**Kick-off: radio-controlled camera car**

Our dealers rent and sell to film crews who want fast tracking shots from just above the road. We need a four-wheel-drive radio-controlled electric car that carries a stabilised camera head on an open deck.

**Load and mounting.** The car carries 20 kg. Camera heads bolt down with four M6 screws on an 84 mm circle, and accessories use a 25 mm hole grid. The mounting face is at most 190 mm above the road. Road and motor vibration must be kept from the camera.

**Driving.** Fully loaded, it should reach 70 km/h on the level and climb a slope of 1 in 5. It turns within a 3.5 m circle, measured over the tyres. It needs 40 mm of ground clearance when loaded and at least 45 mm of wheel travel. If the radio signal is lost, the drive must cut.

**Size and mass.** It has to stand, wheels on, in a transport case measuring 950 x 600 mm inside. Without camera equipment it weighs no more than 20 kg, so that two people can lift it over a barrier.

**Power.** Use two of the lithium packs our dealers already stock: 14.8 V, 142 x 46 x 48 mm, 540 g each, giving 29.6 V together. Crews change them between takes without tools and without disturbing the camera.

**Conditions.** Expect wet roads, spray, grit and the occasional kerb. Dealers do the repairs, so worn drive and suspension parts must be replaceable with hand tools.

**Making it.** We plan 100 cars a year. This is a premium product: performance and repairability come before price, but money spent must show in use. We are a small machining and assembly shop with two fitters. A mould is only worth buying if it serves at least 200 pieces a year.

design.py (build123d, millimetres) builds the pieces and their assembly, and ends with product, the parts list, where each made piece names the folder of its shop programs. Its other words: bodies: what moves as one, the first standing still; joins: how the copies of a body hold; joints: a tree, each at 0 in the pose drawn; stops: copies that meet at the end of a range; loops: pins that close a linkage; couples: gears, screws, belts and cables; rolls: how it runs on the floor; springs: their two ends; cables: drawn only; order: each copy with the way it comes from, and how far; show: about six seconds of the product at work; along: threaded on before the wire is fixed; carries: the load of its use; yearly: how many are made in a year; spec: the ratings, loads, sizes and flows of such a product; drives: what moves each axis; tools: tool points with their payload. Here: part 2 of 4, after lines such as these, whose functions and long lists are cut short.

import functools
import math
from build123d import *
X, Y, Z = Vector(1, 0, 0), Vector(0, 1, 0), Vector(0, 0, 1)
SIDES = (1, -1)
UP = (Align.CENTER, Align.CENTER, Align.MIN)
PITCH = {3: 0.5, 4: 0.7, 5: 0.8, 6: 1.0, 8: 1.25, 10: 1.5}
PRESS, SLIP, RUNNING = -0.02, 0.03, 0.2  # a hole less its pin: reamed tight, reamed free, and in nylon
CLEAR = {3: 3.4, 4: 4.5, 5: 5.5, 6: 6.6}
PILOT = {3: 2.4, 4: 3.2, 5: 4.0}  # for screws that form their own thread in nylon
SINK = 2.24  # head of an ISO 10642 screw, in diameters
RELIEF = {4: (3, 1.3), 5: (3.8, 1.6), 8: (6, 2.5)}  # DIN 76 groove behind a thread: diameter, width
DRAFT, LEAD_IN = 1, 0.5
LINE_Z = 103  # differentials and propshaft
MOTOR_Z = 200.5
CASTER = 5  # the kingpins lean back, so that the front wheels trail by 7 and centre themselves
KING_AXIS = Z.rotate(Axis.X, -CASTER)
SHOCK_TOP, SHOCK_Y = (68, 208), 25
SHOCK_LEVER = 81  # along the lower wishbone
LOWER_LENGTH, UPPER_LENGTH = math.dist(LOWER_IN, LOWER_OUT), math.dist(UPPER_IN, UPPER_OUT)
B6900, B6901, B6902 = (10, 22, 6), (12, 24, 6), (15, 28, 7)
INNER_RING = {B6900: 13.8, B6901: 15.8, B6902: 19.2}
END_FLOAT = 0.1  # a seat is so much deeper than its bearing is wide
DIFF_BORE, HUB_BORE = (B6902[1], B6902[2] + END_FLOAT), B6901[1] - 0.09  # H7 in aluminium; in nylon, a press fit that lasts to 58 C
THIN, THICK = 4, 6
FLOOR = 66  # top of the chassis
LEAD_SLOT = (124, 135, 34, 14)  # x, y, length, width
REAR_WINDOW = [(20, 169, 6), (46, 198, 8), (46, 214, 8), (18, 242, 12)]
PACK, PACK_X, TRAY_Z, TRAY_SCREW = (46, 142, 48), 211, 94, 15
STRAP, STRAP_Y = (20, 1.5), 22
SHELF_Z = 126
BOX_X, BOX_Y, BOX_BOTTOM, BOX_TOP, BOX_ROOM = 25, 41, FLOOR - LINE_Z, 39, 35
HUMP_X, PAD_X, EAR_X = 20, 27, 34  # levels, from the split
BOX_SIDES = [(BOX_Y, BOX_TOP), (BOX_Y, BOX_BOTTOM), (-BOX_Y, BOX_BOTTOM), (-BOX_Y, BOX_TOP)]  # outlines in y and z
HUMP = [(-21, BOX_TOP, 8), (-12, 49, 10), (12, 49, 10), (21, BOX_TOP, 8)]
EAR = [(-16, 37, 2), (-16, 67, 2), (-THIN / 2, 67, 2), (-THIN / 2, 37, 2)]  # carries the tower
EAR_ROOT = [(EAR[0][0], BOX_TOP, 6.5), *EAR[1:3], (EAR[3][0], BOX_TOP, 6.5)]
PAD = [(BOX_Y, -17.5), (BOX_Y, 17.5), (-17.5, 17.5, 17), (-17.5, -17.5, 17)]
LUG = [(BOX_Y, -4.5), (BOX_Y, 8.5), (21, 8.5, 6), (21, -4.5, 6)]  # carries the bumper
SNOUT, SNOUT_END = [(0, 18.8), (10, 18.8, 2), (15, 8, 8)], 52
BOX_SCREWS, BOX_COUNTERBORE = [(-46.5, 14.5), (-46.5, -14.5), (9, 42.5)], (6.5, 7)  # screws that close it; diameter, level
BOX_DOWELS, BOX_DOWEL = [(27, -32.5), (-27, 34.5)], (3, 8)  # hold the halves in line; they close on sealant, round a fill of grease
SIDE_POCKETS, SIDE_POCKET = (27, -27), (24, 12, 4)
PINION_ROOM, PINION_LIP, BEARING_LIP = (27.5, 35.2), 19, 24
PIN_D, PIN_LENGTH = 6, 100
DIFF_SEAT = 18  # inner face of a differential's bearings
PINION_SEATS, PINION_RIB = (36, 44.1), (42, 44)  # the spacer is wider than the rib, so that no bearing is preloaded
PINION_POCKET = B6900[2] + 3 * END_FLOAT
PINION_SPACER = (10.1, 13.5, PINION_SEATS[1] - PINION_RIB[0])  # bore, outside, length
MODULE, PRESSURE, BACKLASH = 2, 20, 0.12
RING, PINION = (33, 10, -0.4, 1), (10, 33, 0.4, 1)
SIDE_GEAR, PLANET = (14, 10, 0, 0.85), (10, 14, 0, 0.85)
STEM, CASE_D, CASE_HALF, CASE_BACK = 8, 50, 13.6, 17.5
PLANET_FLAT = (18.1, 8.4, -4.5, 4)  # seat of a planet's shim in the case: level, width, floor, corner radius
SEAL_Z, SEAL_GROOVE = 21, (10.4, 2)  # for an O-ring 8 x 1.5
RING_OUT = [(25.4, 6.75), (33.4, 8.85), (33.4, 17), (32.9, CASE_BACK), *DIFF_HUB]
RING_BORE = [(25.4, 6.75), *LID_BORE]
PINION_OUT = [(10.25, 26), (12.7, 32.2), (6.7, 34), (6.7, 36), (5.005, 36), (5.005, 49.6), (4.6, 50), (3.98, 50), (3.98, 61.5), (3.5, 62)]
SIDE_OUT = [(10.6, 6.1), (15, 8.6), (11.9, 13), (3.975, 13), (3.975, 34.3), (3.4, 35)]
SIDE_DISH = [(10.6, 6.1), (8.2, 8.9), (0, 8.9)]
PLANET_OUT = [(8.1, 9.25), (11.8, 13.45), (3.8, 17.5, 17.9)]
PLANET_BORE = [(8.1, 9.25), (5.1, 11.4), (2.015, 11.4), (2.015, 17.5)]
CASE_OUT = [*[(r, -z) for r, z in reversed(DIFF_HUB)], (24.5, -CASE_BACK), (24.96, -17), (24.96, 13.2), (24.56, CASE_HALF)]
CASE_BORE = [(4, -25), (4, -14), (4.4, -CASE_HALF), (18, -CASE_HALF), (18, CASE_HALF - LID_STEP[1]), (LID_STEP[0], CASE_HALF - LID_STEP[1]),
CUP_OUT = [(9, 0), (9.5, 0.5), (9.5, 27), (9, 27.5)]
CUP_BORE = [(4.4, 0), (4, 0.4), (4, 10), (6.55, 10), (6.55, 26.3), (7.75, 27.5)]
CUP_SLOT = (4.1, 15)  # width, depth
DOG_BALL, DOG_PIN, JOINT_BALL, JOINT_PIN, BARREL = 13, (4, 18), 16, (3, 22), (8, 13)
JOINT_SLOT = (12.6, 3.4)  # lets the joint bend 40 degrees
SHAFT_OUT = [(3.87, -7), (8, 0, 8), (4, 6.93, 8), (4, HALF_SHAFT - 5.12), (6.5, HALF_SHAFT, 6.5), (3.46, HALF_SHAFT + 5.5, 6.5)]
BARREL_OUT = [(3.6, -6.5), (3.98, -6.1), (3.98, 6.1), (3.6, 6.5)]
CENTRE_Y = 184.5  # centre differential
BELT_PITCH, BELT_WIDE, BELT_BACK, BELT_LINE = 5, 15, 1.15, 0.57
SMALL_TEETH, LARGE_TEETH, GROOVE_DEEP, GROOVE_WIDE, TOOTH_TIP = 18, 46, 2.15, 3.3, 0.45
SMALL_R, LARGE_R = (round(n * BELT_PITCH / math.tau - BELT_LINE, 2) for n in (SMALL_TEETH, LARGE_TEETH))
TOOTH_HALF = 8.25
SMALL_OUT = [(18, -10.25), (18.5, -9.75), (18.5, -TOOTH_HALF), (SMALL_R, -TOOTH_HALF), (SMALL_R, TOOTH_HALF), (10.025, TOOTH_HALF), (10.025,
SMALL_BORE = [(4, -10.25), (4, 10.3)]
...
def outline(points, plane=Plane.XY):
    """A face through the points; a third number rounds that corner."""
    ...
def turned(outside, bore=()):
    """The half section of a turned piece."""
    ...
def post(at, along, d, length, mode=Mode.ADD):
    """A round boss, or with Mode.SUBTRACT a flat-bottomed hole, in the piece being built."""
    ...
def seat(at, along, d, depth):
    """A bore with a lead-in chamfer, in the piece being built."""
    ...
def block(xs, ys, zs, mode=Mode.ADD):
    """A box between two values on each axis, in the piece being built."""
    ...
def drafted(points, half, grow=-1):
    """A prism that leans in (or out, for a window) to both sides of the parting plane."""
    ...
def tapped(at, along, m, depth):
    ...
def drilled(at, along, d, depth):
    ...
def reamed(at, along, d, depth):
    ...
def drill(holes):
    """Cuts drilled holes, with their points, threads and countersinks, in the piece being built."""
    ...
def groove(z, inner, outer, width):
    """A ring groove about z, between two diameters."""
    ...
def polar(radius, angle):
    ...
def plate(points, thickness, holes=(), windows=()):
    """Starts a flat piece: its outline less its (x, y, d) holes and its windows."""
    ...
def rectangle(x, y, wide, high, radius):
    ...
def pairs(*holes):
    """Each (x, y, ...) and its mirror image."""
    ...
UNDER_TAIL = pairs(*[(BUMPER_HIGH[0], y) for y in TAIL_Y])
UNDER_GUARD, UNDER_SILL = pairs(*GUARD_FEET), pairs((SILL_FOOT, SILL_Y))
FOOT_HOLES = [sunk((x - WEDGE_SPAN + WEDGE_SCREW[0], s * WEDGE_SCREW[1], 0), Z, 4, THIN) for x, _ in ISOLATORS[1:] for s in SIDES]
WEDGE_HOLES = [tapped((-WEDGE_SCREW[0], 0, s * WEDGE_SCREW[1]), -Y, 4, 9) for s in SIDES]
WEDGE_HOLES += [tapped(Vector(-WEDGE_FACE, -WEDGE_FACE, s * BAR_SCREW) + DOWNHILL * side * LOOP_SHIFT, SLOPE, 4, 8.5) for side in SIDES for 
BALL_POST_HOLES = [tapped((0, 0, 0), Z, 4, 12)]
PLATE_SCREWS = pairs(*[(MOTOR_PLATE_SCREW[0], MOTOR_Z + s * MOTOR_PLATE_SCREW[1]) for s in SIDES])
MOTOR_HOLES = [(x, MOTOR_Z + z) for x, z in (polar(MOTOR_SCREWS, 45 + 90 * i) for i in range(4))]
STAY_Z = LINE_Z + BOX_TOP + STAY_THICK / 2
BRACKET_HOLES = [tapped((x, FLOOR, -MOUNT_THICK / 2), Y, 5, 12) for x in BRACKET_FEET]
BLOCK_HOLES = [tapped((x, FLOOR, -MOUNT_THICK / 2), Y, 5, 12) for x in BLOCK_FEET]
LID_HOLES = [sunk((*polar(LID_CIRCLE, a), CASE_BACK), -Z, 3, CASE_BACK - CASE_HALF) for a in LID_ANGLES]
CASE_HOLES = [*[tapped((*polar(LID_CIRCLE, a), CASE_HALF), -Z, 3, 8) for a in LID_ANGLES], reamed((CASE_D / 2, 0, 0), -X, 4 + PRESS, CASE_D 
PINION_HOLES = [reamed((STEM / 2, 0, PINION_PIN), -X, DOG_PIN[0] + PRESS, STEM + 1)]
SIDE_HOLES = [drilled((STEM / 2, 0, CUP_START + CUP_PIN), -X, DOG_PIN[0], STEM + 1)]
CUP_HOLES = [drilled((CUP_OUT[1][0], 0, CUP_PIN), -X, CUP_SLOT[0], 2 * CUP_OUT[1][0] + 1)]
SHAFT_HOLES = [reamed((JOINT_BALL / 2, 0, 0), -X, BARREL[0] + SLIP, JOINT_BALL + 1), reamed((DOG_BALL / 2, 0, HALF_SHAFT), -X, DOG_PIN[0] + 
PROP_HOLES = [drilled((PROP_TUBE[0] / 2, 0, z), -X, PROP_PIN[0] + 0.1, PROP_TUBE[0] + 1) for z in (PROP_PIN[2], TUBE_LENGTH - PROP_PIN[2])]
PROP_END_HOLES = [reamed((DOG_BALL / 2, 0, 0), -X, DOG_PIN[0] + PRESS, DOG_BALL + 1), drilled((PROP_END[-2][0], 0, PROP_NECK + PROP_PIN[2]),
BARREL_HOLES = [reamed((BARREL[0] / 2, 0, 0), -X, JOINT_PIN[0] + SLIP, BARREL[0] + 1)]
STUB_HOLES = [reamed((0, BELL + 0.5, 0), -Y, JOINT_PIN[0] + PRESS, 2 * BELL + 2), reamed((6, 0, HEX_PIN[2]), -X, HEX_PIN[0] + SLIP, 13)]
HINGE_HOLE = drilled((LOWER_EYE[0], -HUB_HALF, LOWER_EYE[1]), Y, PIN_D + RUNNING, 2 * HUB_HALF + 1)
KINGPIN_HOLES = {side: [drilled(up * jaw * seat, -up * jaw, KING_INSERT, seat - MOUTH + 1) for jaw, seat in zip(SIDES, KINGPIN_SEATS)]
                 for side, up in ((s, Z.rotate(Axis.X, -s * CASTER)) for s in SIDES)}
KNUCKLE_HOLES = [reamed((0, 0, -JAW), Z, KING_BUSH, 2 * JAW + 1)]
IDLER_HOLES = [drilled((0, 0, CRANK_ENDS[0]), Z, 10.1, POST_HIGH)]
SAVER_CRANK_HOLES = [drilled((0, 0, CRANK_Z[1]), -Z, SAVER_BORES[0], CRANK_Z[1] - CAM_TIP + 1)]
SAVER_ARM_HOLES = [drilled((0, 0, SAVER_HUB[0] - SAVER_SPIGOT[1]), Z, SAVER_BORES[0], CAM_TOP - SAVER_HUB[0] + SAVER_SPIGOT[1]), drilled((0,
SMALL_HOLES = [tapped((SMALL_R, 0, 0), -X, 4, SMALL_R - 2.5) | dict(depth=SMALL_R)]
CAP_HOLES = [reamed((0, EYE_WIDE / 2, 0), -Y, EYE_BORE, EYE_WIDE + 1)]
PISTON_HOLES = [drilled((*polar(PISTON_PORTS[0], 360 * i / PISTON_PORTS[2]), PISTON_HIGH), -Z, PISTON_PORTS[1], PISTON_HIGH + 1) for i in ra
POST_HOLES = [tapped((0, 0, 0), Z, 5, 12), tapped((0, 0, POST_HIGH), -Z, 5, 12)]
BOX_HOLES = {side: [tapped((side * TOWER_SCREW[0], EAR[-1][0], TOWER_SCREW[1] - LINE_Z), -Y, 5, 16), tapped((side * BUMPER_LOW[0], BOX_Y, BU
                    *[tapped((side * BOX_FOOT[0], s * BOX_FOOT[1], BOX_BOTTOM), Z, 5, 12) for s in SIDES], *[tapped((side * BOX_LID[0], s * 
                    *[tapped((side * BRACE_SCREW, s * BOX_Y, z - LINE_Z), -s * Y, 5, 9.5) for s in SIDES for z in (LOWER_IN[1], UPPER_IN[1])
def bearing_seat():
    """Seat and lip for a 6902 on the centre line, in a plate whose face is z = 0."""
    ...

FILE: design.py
def make_motor_bracket():
    with BuildPart() as bracket:
        extrude(outline(whole(BRACKET)), MOUNT_THICK, dir=-Z)
        with BuildSketch(), Locations((0, MOTOR_Z)):
            SlotOverall(BRACKET_WINDOW[1], BRACKET_WINDOW[0], rotation=90)
        extrude(amount=-MOUNT_THICK, mode=Mode.SUBTRACT)
        bearing_seat()
        for x, z in PLATE_SCREWS:
            post((x, z, 0), -Z, 4, MOUNT_THICK, Mode.SUBTRACT)
        for s in SIDES:
            post((s * STAY_SCREW, STAY_Z, 0), -Z, CLEAR[4], MOUNT_THICK, Mode.SUBTRACT)
        drill(BRACKET_HOLES)
    return bracket.part


def make_bearing_block():
    with BuildPart() as part:
        extrude(outline(whole(BLOCK)), MOUNT_THICK, dir=-Z)
        bearing_seat()
        drill(BLOCK_HOLES)
    return part.part


def make_belt_guard():
    """It is open below, and is lowered over the drive."""
    (front, back), (wide, nose, top), wall = GUARD_Y, GUARD_NOSE, GUARD_WALL
    with BuildPart() as guard:
        extrude(outline(whole(GUARD), Plane.XZ.offset(-front)), back - front, dir=Y)
        block((-wide, wide), (nose, front + wall), (FLOOR + 1, top))
        extrude(outline(whole(GUARD_ROOM), Plane.XZ.offset(-front - wall)), back - front, dir=Y, mode=Mode.SUBTRACT)
        block((wall - wide, wide - wall), (nose + wall, front + 2 * wall), (FLOOR, top - wall), Mode.SUBTRACT)
        block((-GUARD_GAP / 2, GUARD_GAP / 2), (nose - 1, nose + wall + 1), (FLOOR, LINE_Z), Mode.SUBTRACT)
        post((0, nose - 1, LINE_Z), Y, GUARD_GAP, wall + 2, Mode.SUBTRACT)
        for p in UNDER_GUARD:
            post((*p, FLOOR), Z, 10, 17)
            post((*p, FLOOR), Z, PILOT[5], 14, Mode.SUBTRACT)
    return guard.part


def make_cup_guard():
    return sleeve(*CUP_GUARD)


# ======== Rope isolators

def make_wedge():
    with BuildPart() as wedge:
        extrude(outline(WEDGE), WEDGE_LENGTH / 2, both=True)
        drill(WEDGE_HOLES)
    return wedge.part


def make_clamp_bar():
    with BuildPart() as bar:
        Box(WEDGE_LENGTH, *BAR, align=UP)
        with BuildSketch(Plane.XZ), Locations([(x, 0) for x in GROOVE_AT]):
            SlotOverall(2 * BAR_GROOVE, ROPE, rotation=90)
        extrude(amount=BAR[0], both=True, mode=Mode.SUBTRACT)
        with Locations(pairs((BAR_SCREW, 0, BAR[1]))):
            Hole(CLEAR[4] / 2)
    return bar.part


def make_isolator_foot():
    with BuildPart() as foot:
        plate(across(FOOT), THIN, [(*p, BALL_NECK) for p in FOOT_BALLS])
        drill(FOOT_HOLES)
    return foot.part


def make_rubber_ball():
    """It stands on the chassis at z = 0, and its neck lies in the foot."""
    neck, head, shoulder = BALL_NECK / 2, BALL_HEAD[0] / 2, BALL_HIGH + THIN
    outside = [(8.5, 0), (8.5, BALL_HIGH, BALL_D / 2), (neck, BALL_HIGH), (neck, shoulder), (head, shoulder), (head, BALL_POST - 1), (head - 1, BALL_POST)]
    return plain_turned(outside, [(BALL_BORE / 2, 0), (BALL_BORE / 2, BALL_POST)])


def make_ball_post():
    flats, high = BALL_POST_HEAD
    with BuildPart() as part:
        revolve(turned(BALL_POST_OUT), Axis.Z)
        with BuildSketch(Plane.XY.offset(BALL_POST)):
            RegularPolygon(flats / 2, 6, major_radius=False)
        extrude(amount=high)
        drill(BALL_POST_HOLES)
    return part.part


def rope_coil(turns):
    """It runs along x under the bars, which lie at +y and -y, and steps on to the next groove in its inner bow. Both tails stand out of the lower bar."""
    r, half, grooves = LOOP_D / 2, BAR[0] / 2, GROOVE_AT[-turns - 1:]
    with BuildPart() as coil:
        with BuildLine() as path:
            Line((-half - ROPE_TAIL, -r, grooves[0]), (half, -r, grooves[0]))
            for z in grooves[:-1]:
                ThreePointArc((half, -r, z), (half + r, 0, z), (half, r, z))
                Line((half, r, z), (-half, r, z))
                Spline([(x - half, y, z + ROPE_PITCH * (1 - y / r) / 2) for x, y in (polar(r, angle) for angle in range(90, 271, 30))], tangents=(-X, X))
                Line((-half, -r, z + ROPE_PITCH), (half + ROPE_TAIL * (z == grooves[-2]), -r, z + ROPE_PITCH))
        with BuildSketch(Plane((-half - ROPE_TAIL, -r, grooves[0]), z_dir=X)) as section:
            Circle(ROPE / 2)
        sweep(section.sketch, path.wire())
    return coil.part


def make_rope_loop():
    return rope_coil(ROPE_TURNS[0])


def make_rear_rope_loop():
    return rope_coil(ROPE_TURNS[1])


# ======== Gearboxes and gears

def gearbox_half():
    """The half at +x, with the seats of the differential and the pinion."""
    wide, high, deep = SIDE_POCKET
    with BuildPart() as half:
        for points, low, top in ((BOX_SIDES + HUMP, 0, HUMP_X), (BOX_SIDES + EAR_ROOT, HUMP_X, BOX_X), (PAD, BOX_X, PAD_X), (LUG, PAD_X, EAR_X), (EAR, BOX_X, EAR_X)):
            extrude(outline(points, Plane.YZ.offset(low)), top - low, dir=X)
        extrude(outline(across(SNOUT), Plane.XZ), SNOUT_END, dir=-Y)
        for z in SIDE_POCKETS:
            extrude(outline(rectangle(0, z, wide, high, 4), Plane.YZ.offset(BOX_X)), deep, dir=-X, mode=Mode.SUBTRACT)
        post((0, 0, 0), X, 2 * BOX_ROOM, DIFF_SEAT, Mode.SUBTRACT)
        seat((DIFF_SEAT, 0, 0), X, *DIFF_BORE)
        post((0, 0, 0), X, BEARING_LIP, PAD_X, Mode.SUBTRACT)
        post((0, 0, 0), -Y, *PINION_ROOM, Mode.SUBTRACT)
        post((0, 0, 0), -Y, B6900[1], PINION_RIB[0], Mode.SUBTRACT)
        post((0, -PINION_RIB[1], 0), -Y, B6900[1], PINION_POCKET, Mode.SUBTRACT)
        post((0, 0, 0), -Y, PINION_LIP, SNOUT_END, Mode.SUBTRACT)
        drill(BOX_HOLES[1])
    return half.part


def make_gearbox_case():
    with BuildPart() as case:
        add(gearbox_half())
        drill([*[tapped((0, y, z), X, 3, 13) for y, z in BOX_SCREWS], *[reamed((0, y, z), X, BOX_DOWEL[0] + PRESS, BOX_DOWEL[1] / 2 + 0.5) for y, z in BOX_DOWELS]])
    return case.part


def make_gearbox_cover():
    across_head, level = BOX_COUNTERBORE
    with BuildPart() as cover:
        add(gearbox_half().mirror(Plane.YZ))
        for y, z in BOX_SCREWS:
            post((0, y, z), -X, CLEAR[3], level, Mode.SUBTRACT)
            post((-level, y, z), -X, across_head, HUMP_X - level, Mode.SUBTRACT)
        drill([reamed((0, y, z), -X, BOX_DOWEL[0] + SLIP, BOX_DOWEL[1] / 2 + 0.5) for y, z in BOX_DOWELS])
    return cover.part


def tooth_gap(teeth, mate, shift, depth):
    """One flank of a bevel gear's gap at the heel: the plane it lies in, and its points from root to tip."""
    cone, distance = math.atan2(teeth, mate), MODULE * math.hypot(teeth, mate) / 2
    pitch, pressure = distance * math.tan(cone), math.radians(PRESSURE)
    base, low, tip = pitch * math.cos(pressure), pitch - MODULE * (depth - shift), pitch + MODULE * (depth + shift) + 0.3
    half_gap = (MODULE * (math.pi / 4 - shift * math.tan(pressure)) + BACKLASH / 2) / pitch - (math.tan(pressure) - pressure)

    def flank(radius):
        roll = math.acos(base / radius)
        angle = half_gap + math.tan(roll) - roll
        return radius * math.sin(angle), radius * math.cos(angle) - pitch

    form = max(base, low + 0.5)
    curve = [flank(r) for r in (form, (form + tip) / 2, tip)]
    foot = flank(low) if low > base else (curve[0][0] - 0.09 * (form - low), low - pitch)
    foot = (foot[0], foot[1] - 0.25 * math.sin(cone) ** 2)
    root = (0, foot[1] - foot[0] * math.cos(cone))  # the ellipse that a square-ended mill leaves on the cone
    ray = Vector(math.sin(cone), 0, math.cos(cone))
    return Plane(ray * distance, x_dir=-Y, z_dir=ray), [root, foot, *curve]


def cut_teeth(gear):
    """Cuts straight bevel teeth, which run towards the origin, in the blank being built."""
    plane, (root, foot, form, middle, tip) = tooth_gap(*gear)
    with BuildSketch(plane) as gap:
        with BuildLine():
            EllipticalCenterArc((0, foot[1]), foot[0], foot[1] - root[1], 180, arc_size=180)
            for s in SIDES:
                Line((s * foot[0], foot[1]), (s * form[0], form[1]))
                ThreePointArc(*[(s * u, v) for u, v in (form, middle, tip)])
                Line((s * tip[0], tip[1]), (0, tip[1] + 1))
        make_face()
    heel = gap.sketch.face().outer_wire()
    cutter = Solid.make_loft([heel.scale(f, about=(0, 0, 0)) for f in (0.66, 1.12)], ruled=True)
    with PolarLocations(0, gear[0]):
        add(cutter, mode=Mode.SUBTRACT)


def make_ring_gear():
    with BuildPart() as ring:
        revolve(turned(RING_OUT, RING_BORE), Axis.Z)
        groove(SEAL_Z, STEM - 1, *SEAL_GROOVE)
        cut_teeth(RING)
        drill(LID_HOLES)
    return ring.part


def make_pinion():
    with BuildPart() as pinion:
        revolve(turned(PINION_OUT), Axis.Z)
        cut_teeth(PINION)
        drill(PINION_HOLES)
    return pinion.part


def make_pinion_spacer():
    return sleeve(*PINION_SPACER)


def make_side_gear():
    with BuildPart() as gear:
        revolve(turned(SIDE_OUT, SIDE_DISH), Axis.Z)
        cut_teeth(SIDE_GEAR)
        drill(SIDE_HOLES)
    return gear.part


def make_planet():
    with BuildPart() as planet:
        revolve(turned(PLANET_OUT, PLANET_BORE), Axis.Z)
        cut_teeth(PLANET)
    return planet.part


def make_diff_case():
    level, wide, floor, radius = PLANET_FLAT
    with BuildPart() as case:
        revolve(turned(CASE_OUT, CASE_BORE), Axis.Z)
        extrude(outline(rectangle(0, 0, 2 * level, wide + 2 * radius, radius), Plane.XY.offset(floor)), CASE_HALF - floor, mode=Mode.SUBTRACT)
        groove(-SEAL_Z, STEM - 1, *SEAL_GROOVE)
        drill(CASE_HOLES)
    return case.part


def tooth_tip(radius):
    """The centres of a pulley's groove, which lies on x, and of the round that joins it to the rim."""
    middle, inner, reach = radius - GROOVE_DEEP + GROOVE_WIDE / 2, radius - TOOTH_TIP, GROOVE_WIDE / 2 + TOOTH_TIP
    return Vector(middle, 0), Vector(polar(inner, math.degrees(math.acos((middle ** 2 + inner ** 2 - reach ** 2) / (2 * middle * inner)))))


def belt_grooves(radius, teeth):
    """HTD 5M grooves with rounded tips, between the two faces of the toothed part."""
    with BuildSketch(mode=Mode.PRIVATE) as toothed:
        Circle(radius)
        with PolarLocations(tooth_tip(radius)[0].X, teeth):
            Circle(GROOVE_WIDE / 2, mode=Mode.SUBTRACT)
        fillet(toothed.vertices().filter_by(lambda v: abs(Vector(v).length - radius) < 0.001), TOOTH_TIP)
    with BuildSketch(Plane.XY.offset(-TOOTH_HALF)) as grooves:
        Circle(radius + 1)
        add(toothed.sketch, mode=Mode.SUBTRACT)
    extrude(grooves.sketch, 2 * TOOTH_HALF, mode=Mode.SUBTRACT)


def make_large_pulley():
    with BuildPart() as pulley:
        revolve(turned(LARGE_OUT, LARGE_BORE), Axis.Z)
        groove(SEAL_Z, STEM - 1, *SEAL_GROOVE)
        belt_grooves(LARGE_R, LARGE_TEETH)
        drill(LID_HOLES)
    return pulley.part


def make_motor_pulley():
    with BuildPart() as pulley:
        revolve(turned(SMALL_OUT, SMALL_BORE), Axis.Z)
        belt_grooves(SMALL_R, SMALL_TEETH)
        drill(SMALL_HOLES)
    return pulley.part


def plain_turned(outside, bore=(), holes=()):
    with BuildPart() as part:
        revolve(turned(outside, bore), Axis.Z)
        if holes:
            drill(holes)
    return part.part


def make_pulley_flange():
    return plain_turned(FLANGE_OUT, FLANGE_BORE)


# ======== Shafts, hubs and wheels

def make_drive_cup():
    with BuildPart() as cup:
        revolve(turned(CUP_OUT, CUP_BORE), Axis.Z)
        with Locations((0, 0, CUP_OUT[-1][1] - CUP_SLOT[1])):
            Box(30, *CUP_SLOT, align=UP, mode=Mode.SUBTRACT)
        drill(CUP_HOLES)
    return cup.part


def make_propshaft():
    bore = [*PROP_MOUTH, *[(r, TUBE_LENGTH - z) for r, z in reversed(PROP_MOUTH)]]
    return plain_turned([(PROP_TUBE[0] / 2, 0), (PROP_TUBE[0] / 2, TUBE_LENGTH)], bore, PROP_HOLES)


def make_propshaft_end():
    return plain_turned(PROP_END, holes=PROP_END_HOLES)


def make_half_shaft():
    with BuildPart() as shaft:
        revolve(turned(SHAFT_OUT), Axis.Z)
        with BuildSketch(Plane.XZ):
            SlotOverall(*JOINT_SLOT, rotation=90)
        extrude(amount=JOINT_BALL, both=True, mode=Mode.SUBTRACT)
        drill(SHAFT_HOLES)
    return shaft.part


def make_joint_barrel():
    return plain_turned(BARREL_OUT, holes=BARREL_HOLES)


def make_stub_axle():
    return plain_turned(STUB_OUT, STUB_BORE, STUB_HOLES)


def make_hub_spacer():
    return sleeve(*HUB_SPACER)


def make_wheel_hex():
    with BuildPart() as hexagon:
        with BuildSketch():
            RegularPolygon(HEX_FLATS / 2, 6, major_radius=False)
        extrude(amount=HEX_LENGTH)
        revolve(turned(HEX_OUT, HEX_BORE), Axis.Z, mode=Mode.INTERSECT)
        with BuildSketch():
            SlotOverall(*HEX_SLOT)
        extrude(amount=HEX_SLOT_DEEP, mode=Mode.SUBTRACT)
    return hexagon.part


def make_boot():
    return plain_turned(BOOT_OUT, BOOT_BORE)


def hub_bores():
    """Seats for two 6901, with the rib between them, along x."""
    post((-20, 0, 0), X, HUB_BORE + 2 * LEAD_IN, 20 + HUB_SEATS[0] - LEAD_IN, Mode.SUBTRACT)
    seat((HUB_SEATS[0] - LEAD_IN, 0, 0), X, HUB_BORE, B6901[2] + LEAD_IN)
    seat((HUB_END, 0, 0), -X, HUB_BORE, B6901[2] + END_FLOAT)
    post((0, 0, 0), X, B6901[1] - 4, HUB_END, Mode.SUBTRACT)


def link_ears():
    """The fork for the upper link's eye."""
    x, z = UPPER_EYE
    extrude(outline([(x - 11, 24), (x + 2, 20), (x + 7, z - 6, 4), (x + 7, z + 7, 6.5), (x - 7, z + 7, 6)], Plane.XZ), HUB_HALF, both=True)
    block((x - 20, x + 20), (-LINK_WIDE / 2 - 0.2, LINK_WIDE / 2 + 0.2), (CARRIER[-1][1], z + 10), Mode.SUBTRACT)
    post((x, -HUB_HALF, z), Y, PILOT[5], 2 * HUB_HALF, Mode.SUBTRACT)


def make_hub_carrier():
    """The left one; its jaws lean with the kingpins."""
    lean = Rot(-CASTER, 0, 0)
    with BuildPart() as carrier:
        extrude(outline(CARRIER, Plane.XZ), HUB_HALF, both=True)
        extrude(outline(CARRIER_MOUTH, Plane(lean * Plane.XZ.location)), 2 * HUB_HALF, both=True, mode=Mode.SUBTRACT)
        extrude(outline(CARRIER_TROUGH, Plane.XZ), LINK_R + 0.8, both=True, mode=Mode.SUBTRACT)
        extrude(outline(CARRIER_NOTCH, Plane(lean)), STEER_ARM[2] + 0.5, both=True, mode=Mode.SUBTRACT)
        link_ears()
        with BuildSketch(Plane.YZ), Locations((0, CARRIER_SLOT[2])):
            SlotOverall(*CARRIER_SLOT[:2], rotation=90)
        extrude(amount=-40, mode=Mode.SUBTRACT)
        for s, height in zip(SIDES, KINGPIN_SEATS):
            post(KING_AXIS * s * height, KING_AXIS * s, KINGPIN_HEAD[0] + 0.6, 20, Mode.SUBTRACT)
        drill([*KINGPIN_HOLES[1], HINGE_HOLE])
    return carrier.part


def make_right_hub_carrier():
    with BuildPart() as carrier:
        add(make_hub_carrier().mirror(Plane.XZ))
    return carrier.part


def kingpin_profile(height):
    """Tip, thread, relief and head; z is the height along the kingpin, and the head's underside lies at the one given."""
    tip, r, (head, high), (relief, wide) = KINGPIN_TIP / 2, KINGPIN_M / 2, KINGPIN_HEAD, KINGPIN_RELIEF
    return [(tip - 0.4, KINGPIN_Z), (tip, KINGPIN_Z + 0.4), (tip, MOUTH), (r, MOUTH + 1), (r, height - wide), (relief / 2, height - wide), (relief / 2, height),
            (head / 2, height), (head / 2, height + high - 0.4), (head / 2 - 0.4, height + high)]


def kingpin(height):
    with BuildPart() as pin:
        revolve(turned(kingpin_profile(height)), Axis.Z)
        with BuildSketch(Plane.XY.offset(height + KINGPIN_HEAD[1])):
            RegularPolygon(KINGPIN_KEY[0] / 2, 6, major_radius=False)
        extrude(amount=-KINGPIN_KEY[1], mode=Mode.SUBTRACT)
        drill([drilled((0, 0, height + KINGPIN_HEAD[1]), -Z, KINGPIN_KEY[0] - 0.05, KINGPIN_KEY[1])])
    return pin.part


def make_kingpin():
    return kingpin(KINGPIN_SEATS[0])


def make_lower_kingpin():
    return kingpin(KINGPIN_SEATS[1])


def make_kingpin_bush():
    return plain_turned(KING_BUSH_OUT, KING_BUSH_BORE)


def make_knuckle():
    x, y, half = STEER_ARM
    with BuildPart() as knuckle:
        post((-8, 0, 0), X, 2 * HUB_R, HUB_END + 8)
        post((0, 0, -JAW), Z, KING_BOSS, 2 * JAW)
        extrude(outline([(-5, 10), (20, 10), (8, 24, 10), (x + 6, y + 6.5, 5.5), (x - 8, y + 6.5, 5.5)]), half, both=True)
        hub_bores()
        drill(KNUCKLE_HOLES)
        post((x, y, -half), Z, PILOT[4], 2 * half, Mode.SUBTRACT)
    return knuckle.part


def make_upright():
    with BuildPart() as upright:
        extrude(outline(UPRIGHT, Plane.XZ), HUB_HALF, both=True)
        post((UPRIGHT_BACK, 0, 0), X, 2 * HUB_R, HUB_END - UPRIGHT_BACK)
        link_ears()
        hub_bores()
        add(Plane((UPRIGHT_BACK, 0, 0), z_dir=X) * Solid.revolve(turned(UPRIGHT_FLARE).face(), 360, Axis.Z), mode=Mode.SUBTRACT)
        drill([HINGE_HOLE])
    return upright.part

def make_rim():
    web, face = WHEEL_WEB, WHEEL_WEB + RIM_WEB
    with BuildPart() as rim:
        section = [(0, web), (RIM_INSIDE, web, 1.5), *[(r, -z) for r, z in reversed(RIM_SIDE)], *RIM_SIDE, (RIM_INSIDE, face, 1.5),
                   (16.3, face, 1), (16, 22), (13.4, 22), (13, face, 1), (0, face)]
        revolve(outline(section, Plane.XZ), Axis.Z)
        with BuildSketch(Plane.XY.offset(web)):
            RegularPolygon(HEX_FLATS / 2 + 3.4, 6, major_radius=False)
        extrude(amount=-12, taper=DRAFT)
        with BuildSketch(Plane.XY.offset(web - 12)):
            RegularPolygon(HEX_FLATS / 2 + 0.16, 6, major_radius=False)
        extrude(amount=12, taper=0.6, mode=Mode.SUBTRACT)
        with PolarLocations(0, SPOKES):
            add(drafted(SPOKE_WINDOW, 2 * RIM_WEB, 1).translate((0, 0, web)), mode=Mode.SUBTRACT)
        with BuildPart(mode=Mode.PRIVATE) as spoke:
            extrude(outline([(face - 1, -1.9), (face - 1, 1.9), (38, 1.1), (38, -1.1)], Plane((15, 0, 0), x_dir=Z, z_dir=X)), 41, dir=X)
            extrude(outline([(14, 20.5), (57, 37), (57, 40), (14, 40)], Plane.XZ), 3, both=True, mode=Mode.SUBTRACT)
        with PolarLocations(0, SPOKES, 180 / SPOKES):
            add(spoke.part)
        post((0, 0, web), Z, RIM_HOLE, RIM_WEB, Mode.SUBTRACT)
    return rim.part


def make_tyre():
    with BuildPart(mode=Mode.PRIVATE) as grooves:
        with BuildSketch(Plane((70.5, 0, 0), x_dir=Z, z_dir=X)):
            for line, wide in ((CHEVRON, GROOVE), (DASH, GROOVE), (NOTCH, GROOVE / 2)):
                Polygon(*[(u, v - wide / 2) for u, v in line], *[(u, v + wide / 2) for u, v in reversed(line)], align=None)
        extrude(amount=14, dir=X)
        revolve(outline(across([(RIM_SEAT, TREAD_FLOOR[0][1]), *TREAD_FLOOR]), Plane.XZ), Axis.Z, mode=Mode.SUBTRACT)
    with BuildPart() as tyre:
        revolve(outline(across(TYRE_OUT), Plane.XZ), Axis.Z)
        revolve(outline(across(TYRE_IN), Plane.XZ), Axis.Z, mode=Mode.SUBTRACT)
        for z, radius, wide in TREAD_RINGS:
            groove(z, 2 * radius, 2 * TYRE_R + 2, wide)
        for radius, z in across([(r, TYRE_OUT[3][1]) for r in SIDE_RINGS]):
            groove(z, 2 * radius - 1.2, 2 * radius + 1.2, 2.4)
        add([Rot(0, 0, 360 * (i + 0.5) / CHEVRONS) * Rot(flip, 0, 0) * cutter for i in range(CHEVRONS) for flip in (0, 180) for cutter in grooves.solids()], mode=Mode.SUBTRACT)
    return tyre.part


def make_tyre_belt():
    (half, thick), (shoulder, crown) = TYRE_BELT, TYRE_IN[1:]
    edge = crown[0] - (crown[0] - shoulder[0]) * (half - crown[1]) / (shoulder[1] - crown[1])
    outside = [(edge, -half), (crown[0], -crown[1]), crown, (edge, half)]
    return plain_turned(outside, [(r - thick, z) for r, z in outside])


def make_tyre_insert():
    with BuildPart() as insert:
        Cylinder(INSERT[0] / 2, INSERT[2])
        Cylinder(INSERT[1] / 2, INSERT[2], mode=Mode.SUBTRACT)
    return insert.part


# ======== Wishbones and shocks

def lattice(plan, windows, middle):
    """The drafted ribs of a wishbone."""
    add(drafted(across(plan), 10))
    add([drafted([(x, s * y, *r) for x, y, *r in window], 11, 1) for window in windows for s in SIDES] + [drafted(across(window), 11, 1) for window in middle], mode=Mode.SUBTRACT)


def make_lower_arm():
    end, r = LOWER_LENGTH + ARM_R, ARM_R - 0.05
    with BuildPart() as arm:
        lattice(LOWER_PLAN, LOWER_WINDOWS, LOWER_MIDDLE)
        extrude(outline([(-ARM_R, -ARM_R, r), (12, -ARM_R), (SHOCK_LEVER + 5, -LOWER_BELLY), (end - 15, -ARM_R), (end, -ARM_R, r), (end, ARM_R, r), (-ARM_R, ARM_R, r)], Plane.XZ), 50, both=True, mode=Mode.INTERSECT)
        post((SHOCK_LEVER, -EYE_INSIDE, 0), Y, 11, 2 * EYE_INSIDE)
        for s in SIDES:
            post((SHOCK_LEVER, s * EYE_OUTSIDE, 0), s * Y, 11, ARM_BOSS - EYE_OUTSIDE)
            post((SHOCK_LEVER, s * ARM_BOSS, 0), -s * Y, 4.2, ARM_BOSS - EYE_INSIDE, Mode.SUBTRACT)
        post((SHOCK_LEVER, -SHOCK_Y, 0), Y, PILOT[4], 2 * SHOCK_Y, Mode.SUBTRACT)
        for x in (0, LOWER_LENGTH):
            post((x, -50, 0), Y, PIN_D + RUNNING, 100, Mode.SUBTRACT)
    return arm.part


def make_upper_arm():
    r = ARM_R - 0.05
    with BuildPart() as arm:
        lattice(UPPER_PLAN, UPPER_WINDOWS, UPPER_MIDDLE)
        extrude(outline([(-ARM_R, -ARM_R, r), (8, -ARM_R), (20, -5), (75, -5), (UPPER_NOSE, -ARM_R), (UPPER_NOSE, ARM_R), (75, 5), (20, 5), (8, ARM_R), (-ARM_R, ARM_R, r)], Plane.XZ), 60, both=True, mode=Mode.INTERSECT)
        revolve(outline([(74, 0), (78, LINK_R - 1, 3), (82, LINK_R), (UPPER_NOSE, LINK_R, 1), (UPPER_NOSE, 0)]), Axis.X)
        post((UPPER_NOSE, 0, 0), -X, *LINK_THREAD, Mode.SUBTRACT)
        post((UPPER_NOSE, 0, 0), -X, LINK_CORE, LINK_THREAD[1] + 3, Mode.SUBTRACT)
        post((0, -50, 0), Y, PIN_D + RUNNING, 100, Mode.SUBTRACT)
    return arm.part


def make_link_end():
    length = UPPER_LENGTH - UPPER_NOSE - LINK_GAP
    with BuildPart() as end:
        revolve(outline([(0, 0), (0, LINK_R, 1), (LINK_TAPER[0], LINK_R, 2), (LINK_TAPER[1], LINK_NECK, 2), (length - 3, LINK_NECK), (length - 3, 0)]), Axis.X)
        with BuildSketch(), Locations((length, 0)):
            Circle(ARM_R)
        extrude(amount=LINK_WIDE / 2, both=True, taper=DRAFT)
        post((0, 0, 0), X, *LINK_THREAD, Mode.SUBTRACT)
        post((0, 0, 0), X, LINK_CORE, LINK_THREAD[1] + 3, Mode.SUBTRACT)
        post((0, 0, 0), X, 4, length - 7, Mode.SUBTRACT)
        post((length, 0, -LINK_WIDE), Z, 5 + RUNNING, 2 * LINK_WIDE, Mode.SUBTRACT)
    return end.part


def stud_profile(m, shoulder, length):
    lead = round(0.7 * PITCH[m], 1)
    return [(m / 2, shoulder), (m / 2, shoulder + length - math.copysign(lead, length)), (m / 2 - lead, shoulder + length)]


def hex_rod(flats, body, m, stud):
    """A hexagon body with a right-hand thread at -z and a left-hand one at +z."""
    with BuildPart() as rod:
        with BuildSketch():
            RegularPolygon(flats / 2, 6, major_radius=False)
        extrude(amount=body / 2, both=True)
        for s in SIDES:
            revolve(turned(stud_profile(m, s * body / 2, s * stud)), Axis.Z)
            groove(s * (body + RELIEF[m][1]) / 2, RELIEF[m][0], m + 1, RELIEF[m][1])
    return rod.part


def make_turnbuckle():
    return hex_rod(TURNBUCKLE_FLATS, TURNBUCKLE_BODY, LINK_THREAD[0], TURNBUCKLE_END)


def make_outer_pin():
    d, start, wide = CLIP_GROOVE
    with BuildPart() as pin:
        revolve(turned(OUTER_PIN_OUT), Axis.Z)
        for s in SIDES:
            groove(s * (start + wide / 2), d, PIN_D + 1, wide)
    return pin.part


def make_shock_cap():
    with BuildPart() as cap:
        revolve(turned(CAP_OUT, CAP_BORE), Axis.Z)
        for s in SIDES:
            block((-10, 10), (s * EYE_WIDE / 2, s * 10), (CAP_FLATS, 10), Mode.SUBTRACT)
        with BuildSketch(Plane.XY.offset(CAP_HEX[1])) as flats:
            Circle(CAP_HEX[0])
            RegularPolygon(CAP_HEX[0] / 2, 6, major_radius=False, mode=Mode.SUBTRACT)
        extrude(flats.sketch, -CAP_HEX[1], mode=Mode.SUBTRACT)
        drill(CAP_HOLES)
    return cap.part


def make_shock_body():
    with BuildPart() as body:
        revolve(turned(BODY_OUT, BODY_BORE), Axis.Z)
        groove(BODY_OUT[2][1] - SEAL_RELIEF[1] / 2, SEAL_RELIEF[0], SEAL_THREAD[0] + 1, SEAL_RELIEF[1])
    return body.part


def make_seal_cap():
    return plain_turned(SEAL_CAP_OUT, SEAL_CAP_BORE)


def make_rod_guide():
    return sleeve(*GUIDE)


def make_eye_sleeve():
    return sleeve(*EYE_SLEEVE)


def make_shock_collar():
    with BuildPart() as collar:
        revolve(turned(COLLAR_OUT, COLLAR_BORE), Axis.Z)
        groove(COLLAR_RING, SHOCK_THREAD[0] - 1, *COLLAR_GROOVE)
    return collar.part


def make_bladder():
    with BuildPart() as bladder:
        revolve(outline(BLADDER, Plane.XZ), Axis.Z)
    return bladder.part


def make_piston():
    return plain_turned(PISTON_OUT, PISTON_BORE, PISTON_HOLES)


def make_shock_rod():
    with BuildPart() as rod:
        revolve(turned(ROD_OUT), Axis.Z)
        groove(ROD_LENGTH + RELIEF[4][1] / 2, RELIEF[4][0], 6, RELIEF[4][1])
    return rod.part


def make_spring_seat():
    return plain_turned(SEAT_OUT, SEAT_BORE)


def make_rod_end():
    with BuildPart() as end:
        revolve(outline([(3, 0), (3, 4.2), (8, 4.2, 2), (12, 5.8, 2), (ROD_END_LENGTH, 5.8), (ROD_END_LENGTH, 0)]), Axis.X)
        with BuildSketch():
            Circle(6)
        extrude(amount=EYE_WIDE / 2, both=True, taper=DRAFT)
        post((ROD_END_LENGTH, 0, 0), -X, 4, ROD_THREAD + 1.5, Mode.SUBTRACT)
        post((ROD_END_LENGTH, 0, 0), -X, 4 - PITCH[4], ROD_THREAD + 6, Mode.SUBTRACT)
        post((0, 0, -EYE_WIDE), Z, EYE_SLEEVE[1] + RUNNING, 2 * EYE_WIDE, Mode.SUBTRACT)
    return end.part


def coil(wire, outer, fitted_length, **_):
    return plain_turned([(outer / 2, 0), (outer / 2, fitted_length)], [(outer / 2 - wire, 0), (outer / 2 - wire, fitted_length)])


def make_shock_spring():
    return coil(**SHOCK_SPRING)


def make_standoff():
    return plain_turned(STANDOFF_OUT, STANDOFF_BORE)


# ======== Steering

def make_steering_post():
    return plain_turned(POST_OUT, holes=POST_HOLES)


def crank_arm():
    post((0, 0, CAM_TOP), Z, CAM_D, CRANK_Z[1] - CAM_TOP)
    extrude(outline([(10.9, 0), (-10.9, 0), (-6, -CRANK_ARM - 6, 5.5), (6, -CRANK_ARM - 6, 5.5)], Plane.XY.offset(CRANK_Z[0])), CRANK_Z[1] - CRANK_Z[0])
    post((0, -CRANK_ARM, CRANK_Z[0]), Z, 4.2, 10, Mode.SUBTRACT)


def saver_cam(d, tip):
    """The V of the saver, within a diameter and down to a height."""
    with BuildPart(mode=Mode.PRIVATE) as cam:
        post((0, 0, tip), Z, d, CAM_TOP - tip)
        extrude(outline([(0, CAM_TIP), *pairs((CAM_D, 2 * CAM_TOP - CAM_TIP))], Plane.XZ), d, both=True, mode=Mode.INTERSECT)
    return cam.part


def make_idler_crank():
    with BuildPart() as crank:
        post((0, 0, CRANK_ENDS[0]), Z, 17, CRANK_ENDS[1] - CRANK_ENDS[0])
        crank_arm()
        drill(IDLER_HOLES)
    return crank.part


def make_saver_crank():
    with BuildPart() as crank:
        add(saver_cam(CAM_D, CAM_TIP + 1))
        crank_arm()
        drill(SAVER_CRANK_HOLES)
    return crank.part


def make_saver_arm():
    (low, high), (inner, outer, half) = SAVER_HUB, SAVER_SPINE
    with BuildPart() as arm:
        for bottom, top in (SAVER_HUB, (SAVER_EYE, LINK_Z)):
            post((0, 0, bottom), Z, SAVER_D, top - bottom)
            extrude(outline(across([(3, 13), (SAVER_ARM, half)]), Plane.XY.offset(bottom)), top - bottom)
        extrude(outline(across([(inner, half), (outer, half, 4)]), Plane.XY.offset(low)), LINK_Z - low)
        post((0, 0, high), Z, CAM_D + 0.6, 2)
        post((0, 0, low), -Z, *SAVER_SPIGOT)
        add(saver_cam(CAM_D + 0.6, CAM_TIP), mode=Mode.SUBTRACT)
        drill(SAVER_ARM_HOLES)
        post((SAVER_ARM, 0, LINK_Z), -Z, PILOT[4], 15, Mode.SUBTRACT)
    return arm.part


def make_saver_tube():
    return plain_turned(TUBE_OUT, TUBE_BORE)


def make_saver_ring():
    return plain_turned(SAVER_RING_OUT, SAVER_RING_BORE)


def make_saver_spring():
    return coil(**SAVER_SPRING)


def make_link_bush():
    return plain_turned(BUSH_OUT, BUSH_BORE)


def make_tie_rod():
    return hex_rod(ROD_FLATS, TIE_BODY, 5, ROD_STUD)


def make_servo_rod():
    return hex_rod(ROD_FLATS, SERVO_ROD_BODY, 5, ROD_STUD)


def make_servo_mount():
    wide, length, _ = SERVO
    top = SERVO_AT[2] + SERVO_LUG[0] - FLOOR
    with BuildPart() as mount:
        extrude(outline(rectangle(1.5, 0, wide + 3.6, length + 22, 3)), top)
        block((-wide, wide / 2 + 0.3), (-length / 2 - 0.3, length / 2 + 0.3), (0, top), Mode.SUBTRACT)
        extrude(outline(rectangle(0, top / 2, 46, 22, 6), Plane.YZ), wide, mode=Mode.SUBTRACT)
        with BuildSketch(Plane.XZ), Locations((0, top)):  # the servo's lead comes down this slot with it
            SlotCenterToCenter(2 * (top - SERVO_LEAD), 6, rotation=90)
        extrude(amount=-length, mode=Mode.SUBTRACT)
        for s in SIDES:
            post((s * SERVO_HOLES[0], s * (SERVO_HOLES[1] + 1), 0), Z, PILOT[5], 14, Mode.SUBTRACT)
            for x in SIDES:
                post((x * SERVO_HOLES[0], s * SERVO_HOLES[1], top), -Z, PILOT[4], 14, Mode.SUBTRACT)
    return mount.part


# ======== Bumpers, tail and receiver box

def tube(points, d, bend, close=False):
    """A round bar bent through the points, in the piece being built."""
    with BuildLine() as path:
        FilletPolyline(*points, radius=bend, close=close)
    with BuildSketch(Plane(path.wire() @ 0, z_dir=path.wire() % 0)) as section:
        Circle(d / 2)
    sweep(section.sketch, path.wire(), transition=Transition.ROUND)


def make_bumper():
    inner, outer = BUMPER_RIB_X
    (low_x, low_z), (high_x, high_y, high_z) = BUMPER_LOW, BUMPER_HIGH
    with BuildPart() as bumper:
        extrude(outline(BUMPER_SKID, Plane.YZ), inner + 1, both=True)
        extrude(outline(BUMPER_SHIELD, Plane.YZ), inner + 1, both=True)
        for s in SIDES:
            extrude(outline(BUMPER_RIB, Plane.YZ.offset(s * inner)), outer - inner, dir=s * X)
            extrude(outline([(s * 30, 3), (s * 33.5, 3), (s * (high_x + 5), 20, 6), (s * (high_x + 5), high_y + 5, 4.9), (s * 30, high_y + 5, 4.9)], Plane.XY.offset(high_z)), 7)
            post((s * low_x, -9.5, low_z), Y, 13, BUMPER_REACH + 9.5)
            post((s * low_x, -10, low_z), Y, 9.6, BUMPER_REACH - 4, Mode.SUBTRACT)
            post((s * low_x, 0, low_z), Y, CLEAR[5], BUMPER_REACH, Mode.SUBTRACT)
            post((s * high_x, high_y, high_z), Z, CLEAR[4], 7, Mode.SUBTRACT)
        tube([(-x, y, z) for x, y, z in reversed(BUMPER_FRAME)] + BUMPER_FRAME, 7, 9, close=True)
        tube([(-x, y, z) for x, y, z in reversed(BUMPER_RAIL)] + BUMPER_RAIL, 6.2, 30)
        tube([(-x, y, z) for x, y, z in reversed(BUMPER_HOOP)] + BUMPER_HOOP, 6, 6)
        for s in SIDES:
            top, bottom = (Vector(s * x, y, z) for x, y, z in (BUMPER_FRAME[0], BUMPER_FRAME[-1]))
            post(top, bottom - top, 5.2, (bottom - top).length)
    return bumper.part


def make_tail_block():
    x, (front, rear), high = BUMPER_HIGH[0], TAIL_Y, SHELF_Z - FLOOR
    with BuildPart() as tail:
        plate(rectangle(0, (front + rear) / 2, 2 * x + 14, rear - front + 14, 6.5), high, windows=[rectangle(0, (front + rear) / 2, 2 * x - 12, rear - front - 2, 4)])
        extrude(outline(rectangle((front + rear) / 2, high / 2, rear - front - 14, high - 12, 6), Plane.YZ), 50, both=True, mode=Mode.SUBTRACT)
        extrude(outline(rectangle(0, high / 2, 36, high - 14, 6), Plane.XZ), -450, mode=Mode.SUBTRACT)
        for s in SIDES:
            post((s * BUMPER_LOW[0], rear + 7, BUMPER_LOW[1] - FLOOR), -Y, 12, 20)
            post((s * BUMPER_LOW[0], rear + 7, BUMPER_LOW[1] - FLOOR), -Y, PILOT[5], 18, Mode.SUBTRACT)
        for p in UNDER_TAIL:
            post((*p, 0), Z, PILOT[5], 14, Mode.SUBTRACT)
            post((*p, high), -Z, PILOT[4], 15, Mode.SUBTRACT)
    return tail.part


def make_bumper_spacer():
    return plain_turned(BUMPER_SPACER_OUT, BUMPER_SPACER_BORE)


def make_receiver_box():
    (wide, length, high), (post_y, post_d, post_high) = RX_BOX, RX_POST
    with BuildPart() as box:
        extrude(outline(rectangle(0, 0, wide, length, 3)), high)
        for x, y in RX_LUGS:
            extrude(outline(rectangle(x - 3, y - math.copysign(2, y), 14, 12, 3.9)), THIN)
            post((x, y, 0), Z, CLEAR[3], THIN, Mode.SUBTRACT)
        extrude(outline(rectangle(0, 0, wide - 2 * RX_WALL, length - 2 * RX_WALL, 1.5), Plane.XY.offset(RX_WALL)), high, mode=Mode.SUBTRACT)
        post((*AERIAL[:2], 0), Z, 9, 16)
        post((*AERIAL[:2], 4), Z, AERIAL[2] + 0.1, 12, Mode.SUBTRACT)
        post((*AERIAL[:2], 6), -X, 2.4, 8, Mode.SUBTRACT)  # way for the aerial's wire
        block((4.5, 16.5), (-length / 2 - 1, -length / 2 + 4), (high - 6, high), Mode.SUBTRACT)  # way for the leads
        extrude(outline(rectangle(0, 17, 10, 3, 1.2), Plane.XZ.offset(-length / 2)), RX_WALL, dir=-Y, mode=Mode.SUBTRACT)  # window for the receiver's lamp
        post((-14.5, length / 2, 17), -Y, 2.5, RX_WALL, Mode.SUBTRACT)  # way to its bind button
        for s in SIDES:
            post((0, s * post_y, 0), Z, post_d, post_high)
            post((0, s * post_y, 0), Z, CLEAR[3], post_high, Mode.SUBTRACT)
            post((0, s * post_y, 0), Z, 6.2, RX_WALL, Mode.SUBTRACT)
    return box.part


def make_receiver_lid():
    """It is screwed on from under the box."""
    (wide, length, high), (post_y, _, post_high) = RX_BOX, RX_POST
    with BuildPart() as lid:
        extrude(outline(rectangle(0, 0, wide, length, 3)), 3.5)
        chamfer(lid.faces().sort_by(Axis.Z)[-1].edges(), 1)
        groove(3.5, 20, 23, 1)
        for s in SIDES:
            block((-wide, wide), (s * 18 - 0.5, s * 18 + 0.5), (3, 4), Mode.SUBTRACT)
            post((0, s * post_y, 0), -Z, 7, high - post_high)
            post((0, s * post_y, 0), -Z, PILOT[3], high - post_high, Mode.SUBTRACT)
    return lid.part


def make_warning_board():
    with BuildPart() as board:
        plate(rectangle(0, 0, *BOARD[:2], 1), BOARD[2], [(0, s * BOARD_SCREW, 3.2) for s in SIDES])
    return board.part


# ======== Bought parts

@functools.cache
def screw(head, m, length):
    """Cap (ISO 4762), button (ISO 7380), countersunk (ISO 10642) or set screw, with its hexagon socket."""
    tip = [(m / 2 - 0.5, -length), (m / 2, 0.5 - length)]
    cap, button = {3: 2.75, 4: 3.5, 5: 4.25, 6: 5}[m], 0.95 * m if m < 6 else 5.25
    section, key = {"cap": ([*tip, (m / 2, 0), (cap, 0), (cap, 0.9 * m), (cap - 0.1 * m, m)], 0.8 * m),
                    "button": ([*tip, (m / 2, 0), (button, 0), (button, 0.08 * m), (0.4 * m, 0.55 * m, 1.1 * m)], 0.6 * m),
                    "sunk": ([*tip, (m / 2, (1 - SINK) * m / 2), (SINK * m / 2, 0)], 0.6 * m),
                    "set": ([*tip, (m / 2, 0)], 0.5 * m)}[head]
    with BuildPart() as part:
        revolve(turned(section), Axis.Z)
        with BuildSketch(Plane.XY.offset(section[-1][1])):
            RegularPolygon(key / 2, 6, major_radius=False)
        extrude(amount=-0.4 * m, mode=Mode.SUBTRACT)
    return part.part


def lock_nut(m):
    flats, body, high = {4: (7, 3.2, 5), 6: (10, 5.2, 7), 10: (16, 8.4, 11.4)}[m]
    with BuildPart() as nut:
        with BuildSketch():
            RegularPolygon(flats / 2, 6, major_radius=False)
        extrude(amount=body)
        post((0, 0, 0), Z, 0.93 * flats, high)
        post((0, 0, 0), Z, m, high, Mode.SUBTRACT)
    return nut.part


def grooved_pin(d, length):
    # ISO 8742: the ridges of its middle third bite into a drilled hole. They are drawn as a band, as they sit
    r, band = d / 2, d / 2 + 0.04
    return plain_turned([(0.8 * r, 0), (r, 0.2 * r), (r, length / 3 - 1), (band, length / 3), (band, 2 * length / 3), (r, 2 * length / 3 + 1), (r, length - 0.2 * r), (0.8 * r, length)])


def sleeve(bore, outside, length):
    return plain_turned([(outside / 2, 0), (outside / 2, length)], [(bore / 2, 0), (bore / 2, length)])


def dowel(d, length):
    return plain_turned([(0.4 * d, 0), (d / 2, 0.1 * d), (d / 2, length - 0.1 * d), (0.4 * d, length)])


def bearing(size):
    """Inner and outer ring."""
    return sleeve(size[0], INNER_RING[size], size[2]), sleeve(INNER_RING[size] + 0.4, size[1], size[2])


def o_ring(bore, cord):
    with BuildPart() as ring:
        Torus((bore + cord) / 2, cord / 2)
    return ring.part


def make_kingpin_insert(length):
    return plain_turned([(KING_INSERT / 2, -length), (KING_INSERT / 2, 0)], [(KINGPIN_M / 2, -length), (KINGPIN_M / 2, 0)])


def make_e_clip():
    with BuildPart() as clip:
        Cylinder(5.5, 0.7, align=UP)
        Hole(CLIP_GROOVE[0] / 2, 1)
        block((0, 6), (-2.05, 2.05), (0, 1), Mode.SUBTRACT)
    return clip.part


def make_ball_end():
    with BuildPart() as end:
        Cylinder(7.5, 6)
        revolve(outline([(5, 0), (5, 2.9), (9, 3), (12, 4.5), (BALL_END, 4.5), (BALL_END, 0)]), Axis.X)
        Sphere(5.03, mode=Mode.SUBTRACT)
        post((BALL_END, 0, 0), -X, 5, BALL_THREAD, Mode.SUBTRACT)
    return end.part


def make_ball():
    return plain_turned([(3.3, -BALL_HALF), (2.9, -4.07), (5, 0, 5), (2.9, 4.07, 5), (3.3, BALL_HALF)], [(2.02, -BALL_HALF), (2.02, BALL_HALF)])


def make_motor_stator():
    """Its mounting face is z = 0 and the can lies towards +z; the leads leave the rear cap at +y."""
    d, length = MOTOR
    with BuildPart() as motor:
        ribs = [(d / 2 - depth, 14 + 4 * i + z) for i in range(21) for depth, z in ((0, 0), (1.5, 0), (1.5, 2), (0, 2))]
        revolve(turned([(d / 2 - 1, 0), (d / 2, 1), *ribs, (d / 2, length - 2), (d / 2 - 2, length), (20, length), (19, length - 2), (9, length - 2), (8, length)],
                       [(4.05, 0), (4.05, 8), (12.7, 8), (12.7, length - 10), (4.05, length - 10), (4.05, length - 4), (0, length - 4)]), Axis.Z)
        groove(length - 16, d - 1, d + 1, 0.6)
        with BuildSketch(Plane.XY.offset(length - 15)), Locations(Rot(0, 0, -MOTOR_TURN) * Pos(0, MOTOR_LEADS[0] - 2.5)):
            Rectangle(22, 5)
        extrude(amount=13)
        with BuildSketch(Plane.XY.offset(length - 2)), PolarLocations(14, 6, 30):  # pockets between the rear cap's ribs
            Trapezoid(11, 7, 63, rotation=90)
        extrude(amount=-3, mode=Mode.SUBTRACT)
        for x, z in MOTOR_HOLES:
            post((x, z - MOTOR_Z, 0), Z, 4, 8.5, Mode.SUBTRACT)
    return motor.part


def make_motor_rotor():
    length, nose = MOTOR[1], CENTRE_Y - MOUNT_Y + SMALL_OUT[0][1]
    with BuildPart() as rotor:
        revolve(turned([(3.5, nose), (4, nose + 0.5), (4, 8.1), (12.5, 8.1), (12.5, length - 10.1), (4, length - 10.1), (4, length - 5)]), Axis.Z)
        block((3.5, 5), (-4, 4), (nose + 2, -6), Mode.SUBTRACT)
    return rotor.part


def make_belt():
    """HTD 360-5M-15, from the large pulley's centre; the teeth are drawn on its free spans."""
    span = MOTOR_Z - LINE_Z
    lean = math.degrees(math.asin((LARGE_R - SMALL_R) / span))
    with BuildPart() as belt:
        with BuildSketch():
            for grow, mode in ((BELT_BACK, Mode.ADD), (0, Mode.SUBTRACT)):
                (ax, ay), (bx, by) = polar(LARGE_R + grow, lean), polar(SMALL_R + grow, lean)
                with BuildSketch(mode=mode):
                    with BuildLine():
                        ThreePointArc((ax, ay), (0, -LARGE_R - grow), (-ax, ay))
                        ThreePointArc((bx, span + by), (0, span + SMALL_R + grow), (-bx, span + by))
                        for s in SIDES:
                            Line((s * ax, ay), (s * bx, span + by))
                    make_face()
            teeth = [tuple(Vector(polar(LARGE_R - 0.6, lean)) + Vector(polar(BELT_PITCH * i, lean + 90))) for i in range(3, 18)]
            with Locations(pairs(*teeth)):
                Circle(1.5)
        extrude(amount=BELT_WIDE / 2, both=True)
    return belt.part


def make_servo_case():
    wide, length, high = SERVO
    middle, (lug_z, lug_thick, lug_length) = length / 2 - SERVO_SHAFT, SERVO_LUG
    with BuildPart() as case:
        extrude(outline(rectangle(0, middle, wide, length, 2)), high - 2)
        extrude(outline(rectangle(0, middle, wide - 2, lug_length, 2), Plane.XY.offset(lug_z)), lug_thick)
        post((0, 0, 0), Z, 24, high)
        post((0, 0, high - 12), Z, 8.06, 12, Mode.SUBTRACT)
        post((0, 0, high - 12), Z, 14, 4.1, Mode.SUBTRACT)
        for x, y in pairs(*[(SERVO_HOLES[0], middle + s * SERVO_HOLES[1]) for s in SIDES]):
            post((x, y, lug_z), Z, CLEAR[4], lug_thick, Mode.SUBTRACT)
    return case.part


def make_servo_shaft():
    low, top = SERVO[2] - 11.95, LINK_Z - SERVO_AT[2] - 2
    with BuildPart() as shaft:
        revolve(turned([(6.9, low), (6.9, low + 4), (4, low + 4), (4, top)]), Axis.Z)
        post((0, 0, top), -Z, 4, 8, Mode.SUBTRACT)
    return shaft.part


def make_servo_horn():
    with BuildPart() as horn:
        extrude(outline(across([(HORN + 5, 5, 4), (-7.5, 8, 7)])), 6, dir=-Z)
        post((0, 0, -2), -Z, 8, 4, Mode.SUBTRACT)
        post((0, 0, 0), -Z, CLEAR[4], 6, Mode.SUBTRACT)
        post((HORN, 0, 0), -Z, 4, 6, Mode.SUBTRACT)
    return horn.part


def make_pack():
    with BuildPart() as pack:
        Box(*PACK, align=UP)
        fillet(pack.edges(), 2.5)
        for s in SIDES:  # the open ends of its shrink sleeve
            extrude(outline(rectangle(0, PACK[2] / 2 - 2, 34, 34, 9), Plane.XZ.offset(s * PACK[1] / 2)), 0.5, dir=s * Y, mode=Mode.SUBTRACT)
    return pack.part


def make_strap():
    wide, thick = STRAP
    high = PACK[2] + THICK
    with BuildPart() as strap:
        extrude(outline(rectangle(0, high / 2, PACK[0] + 2 * thick, high + 2 * thick, 2), Plane.XZ), wide / 2, both=True)
        block((-PACK[0] / 2 + 2, PACK[0] / 2 - 2), (-wide / 2, wide / 2), (high, high + 2 * thick))
        extrude(outline(rectangle(0, 0, 12, wide + 6, 3), Plane.XY.offset(high)), 2 * thick + 1)  # buckle
        block((-3, 3), (-wide / 2, wide / 2), (high + thick, high + 3 * thick), Mode.SUBTRACT)
        block((-PACK[0] / 2, PACK[0] / 2), (-wide, wide), (0, high), Mode.SUBTRACT)
    return strap.part


def make_controller():
    wide, length, high = ESC
    with BuildPart() as esc:
        extrude(outline(rectangle(0, 0, wide, length, 4)), high)
        with Locations((0, -4, high - 10)), GridLocations(wide - 5, 4, 2, 14):
            Box(5, 2, 10, align=UP, mode=Mode.SUBTRACT)
        extrude(outline(rectangle(0, -4, 42, 42, 4), Plane.XY.offset(high)), 10)
        with BuildSketch(Plane.XY.offset(high + 10)), Locations((0, -4)):
            Circle(19)
            Circle(8, mode=Mode.SUBTRACT)
            Rectangle(40, 2, mode=Mode.SUBTRACT)
            Rectangle(2, 40, mode=Mode.SUBTRACT)
        extrude(amount=-6, mode=Mode.SUBTRACT)
        with Locations((0, -4, high + 10)), GridLocations(34, 34, 2, 2):  # the fan's screws
            Hole(2.2, 1.5)
        for x in PHASE_X:
            post((x, PHASE_Y - ESC_Y, high), -Z, 6.5, 10, Mode.SUBTRACT)
        block((-14.5, -6.5), (23, 26), (high - 5, high), Mode.SUBTRACT)  # programming port
        extrude(outline(rectangle(0, high / 2, wide - 12, high - 10, 2), Plane.XZ.offset(-length / 2)), 1, dir=-Y, mode=Mode.SUBTRACT)
        for x, y in ESC_SCREWS:
            post((x, y - ESC_Y, 0), Z, 3, 6, Mode.SUBTRACT)
    return esc.part


def make_phase_plug():
    return plain_turned([(3.25, -9), (3.25, 0), (5, 0), (5, 15), (3.4, 18)])


def make_switch():
    with BuildPart() as switch:
        extrude(outline(rectangle(0, 0, *SWITCH[:2], 2)), SWITCH[2])
        post((0, 3, 0), Z, 8, SWITCH[2] + 2)
    return switch.part


def make_receiver():
    with BuildPart() as receiver:
        extrude(outline(rectangle(0, 0, *RECEIVER[:2], 2)), RECEIVER[2])
        with Locations([(x, SERVO_PLUG_IN - (RECEIVER[1] + SERVO_PLUG[1]) / 2, RECEIVER[2] / 2) for x in SERVO_PLUG_X]):
            Box(*SERVO_PLUG, mode=Mode.SUBTRACT)
    return receiver.part


def make_servo_plug():
    with BuildPart() as plug:
        Box(*SERVO_PLUG)
    return plug.part


def make_socket():
    """Its leads leave at z = 0."""
    with BuildPart() as socket:
        extrude(outline(rectangle(0, 0, *SOCKET[:2], 2)), SOCKET[2])
        extrude(outline(PLUG_NOSE, Plane.XY.offset(SOCKET[2] / 2)), SOCKET[2] / 2, mode=Mode.SUBTRACT)
    return socket.part


def make_plug():
    with BuildPart() as plug:
        extrude(outline(PLUG_NOSE, Plane.XY.offset(SOCKET[2] / 2)), SOCKET[2] / 2)
        extrude(outline(rectangle(0, 0, *SOCKET[:2], 2), Plane.XY.offset(SOCKET[2])), PLUG_GRIP)
    return plug.part

def make_fuse_holder():
    with BuildPart() as holder:
        extrude(outline(rectangle(0, 0, *FUSE[:2], 3)), FUSE[2])
        chamfer(holder.edges().filter_by(Plane.XY), 1.5)
    return holder.part


def make_board_fuse():
    return dowel(*BOARD_FUSE)


def lining(hole):
    """Rubber of U section round a hole in a 4 mm plate."""
    (wall, lip), edge = GROMMET, outline(hole).face().outer_wire()
    with BuildPart() as part:
        extrude(Face(edge), THIN, dir=Z)
        for z in (-lip, THIN):
            extrude(Face(edge.offset_2d(wall)).translate((0, 0, z)), lip, dir=Z)
        extrude(Face(edge.offset_2d(-wall)), 2 * THIN, both=True, mode=Mode.SUBTRACT)
    return part.part


def make_grommet():
    return lining(rectangle(0, 0, LEAD_SLOT[3], LEAD_SLOT[2], 6))


def make_edge_trim():
    return lining(whole(REAR_WINDOW))
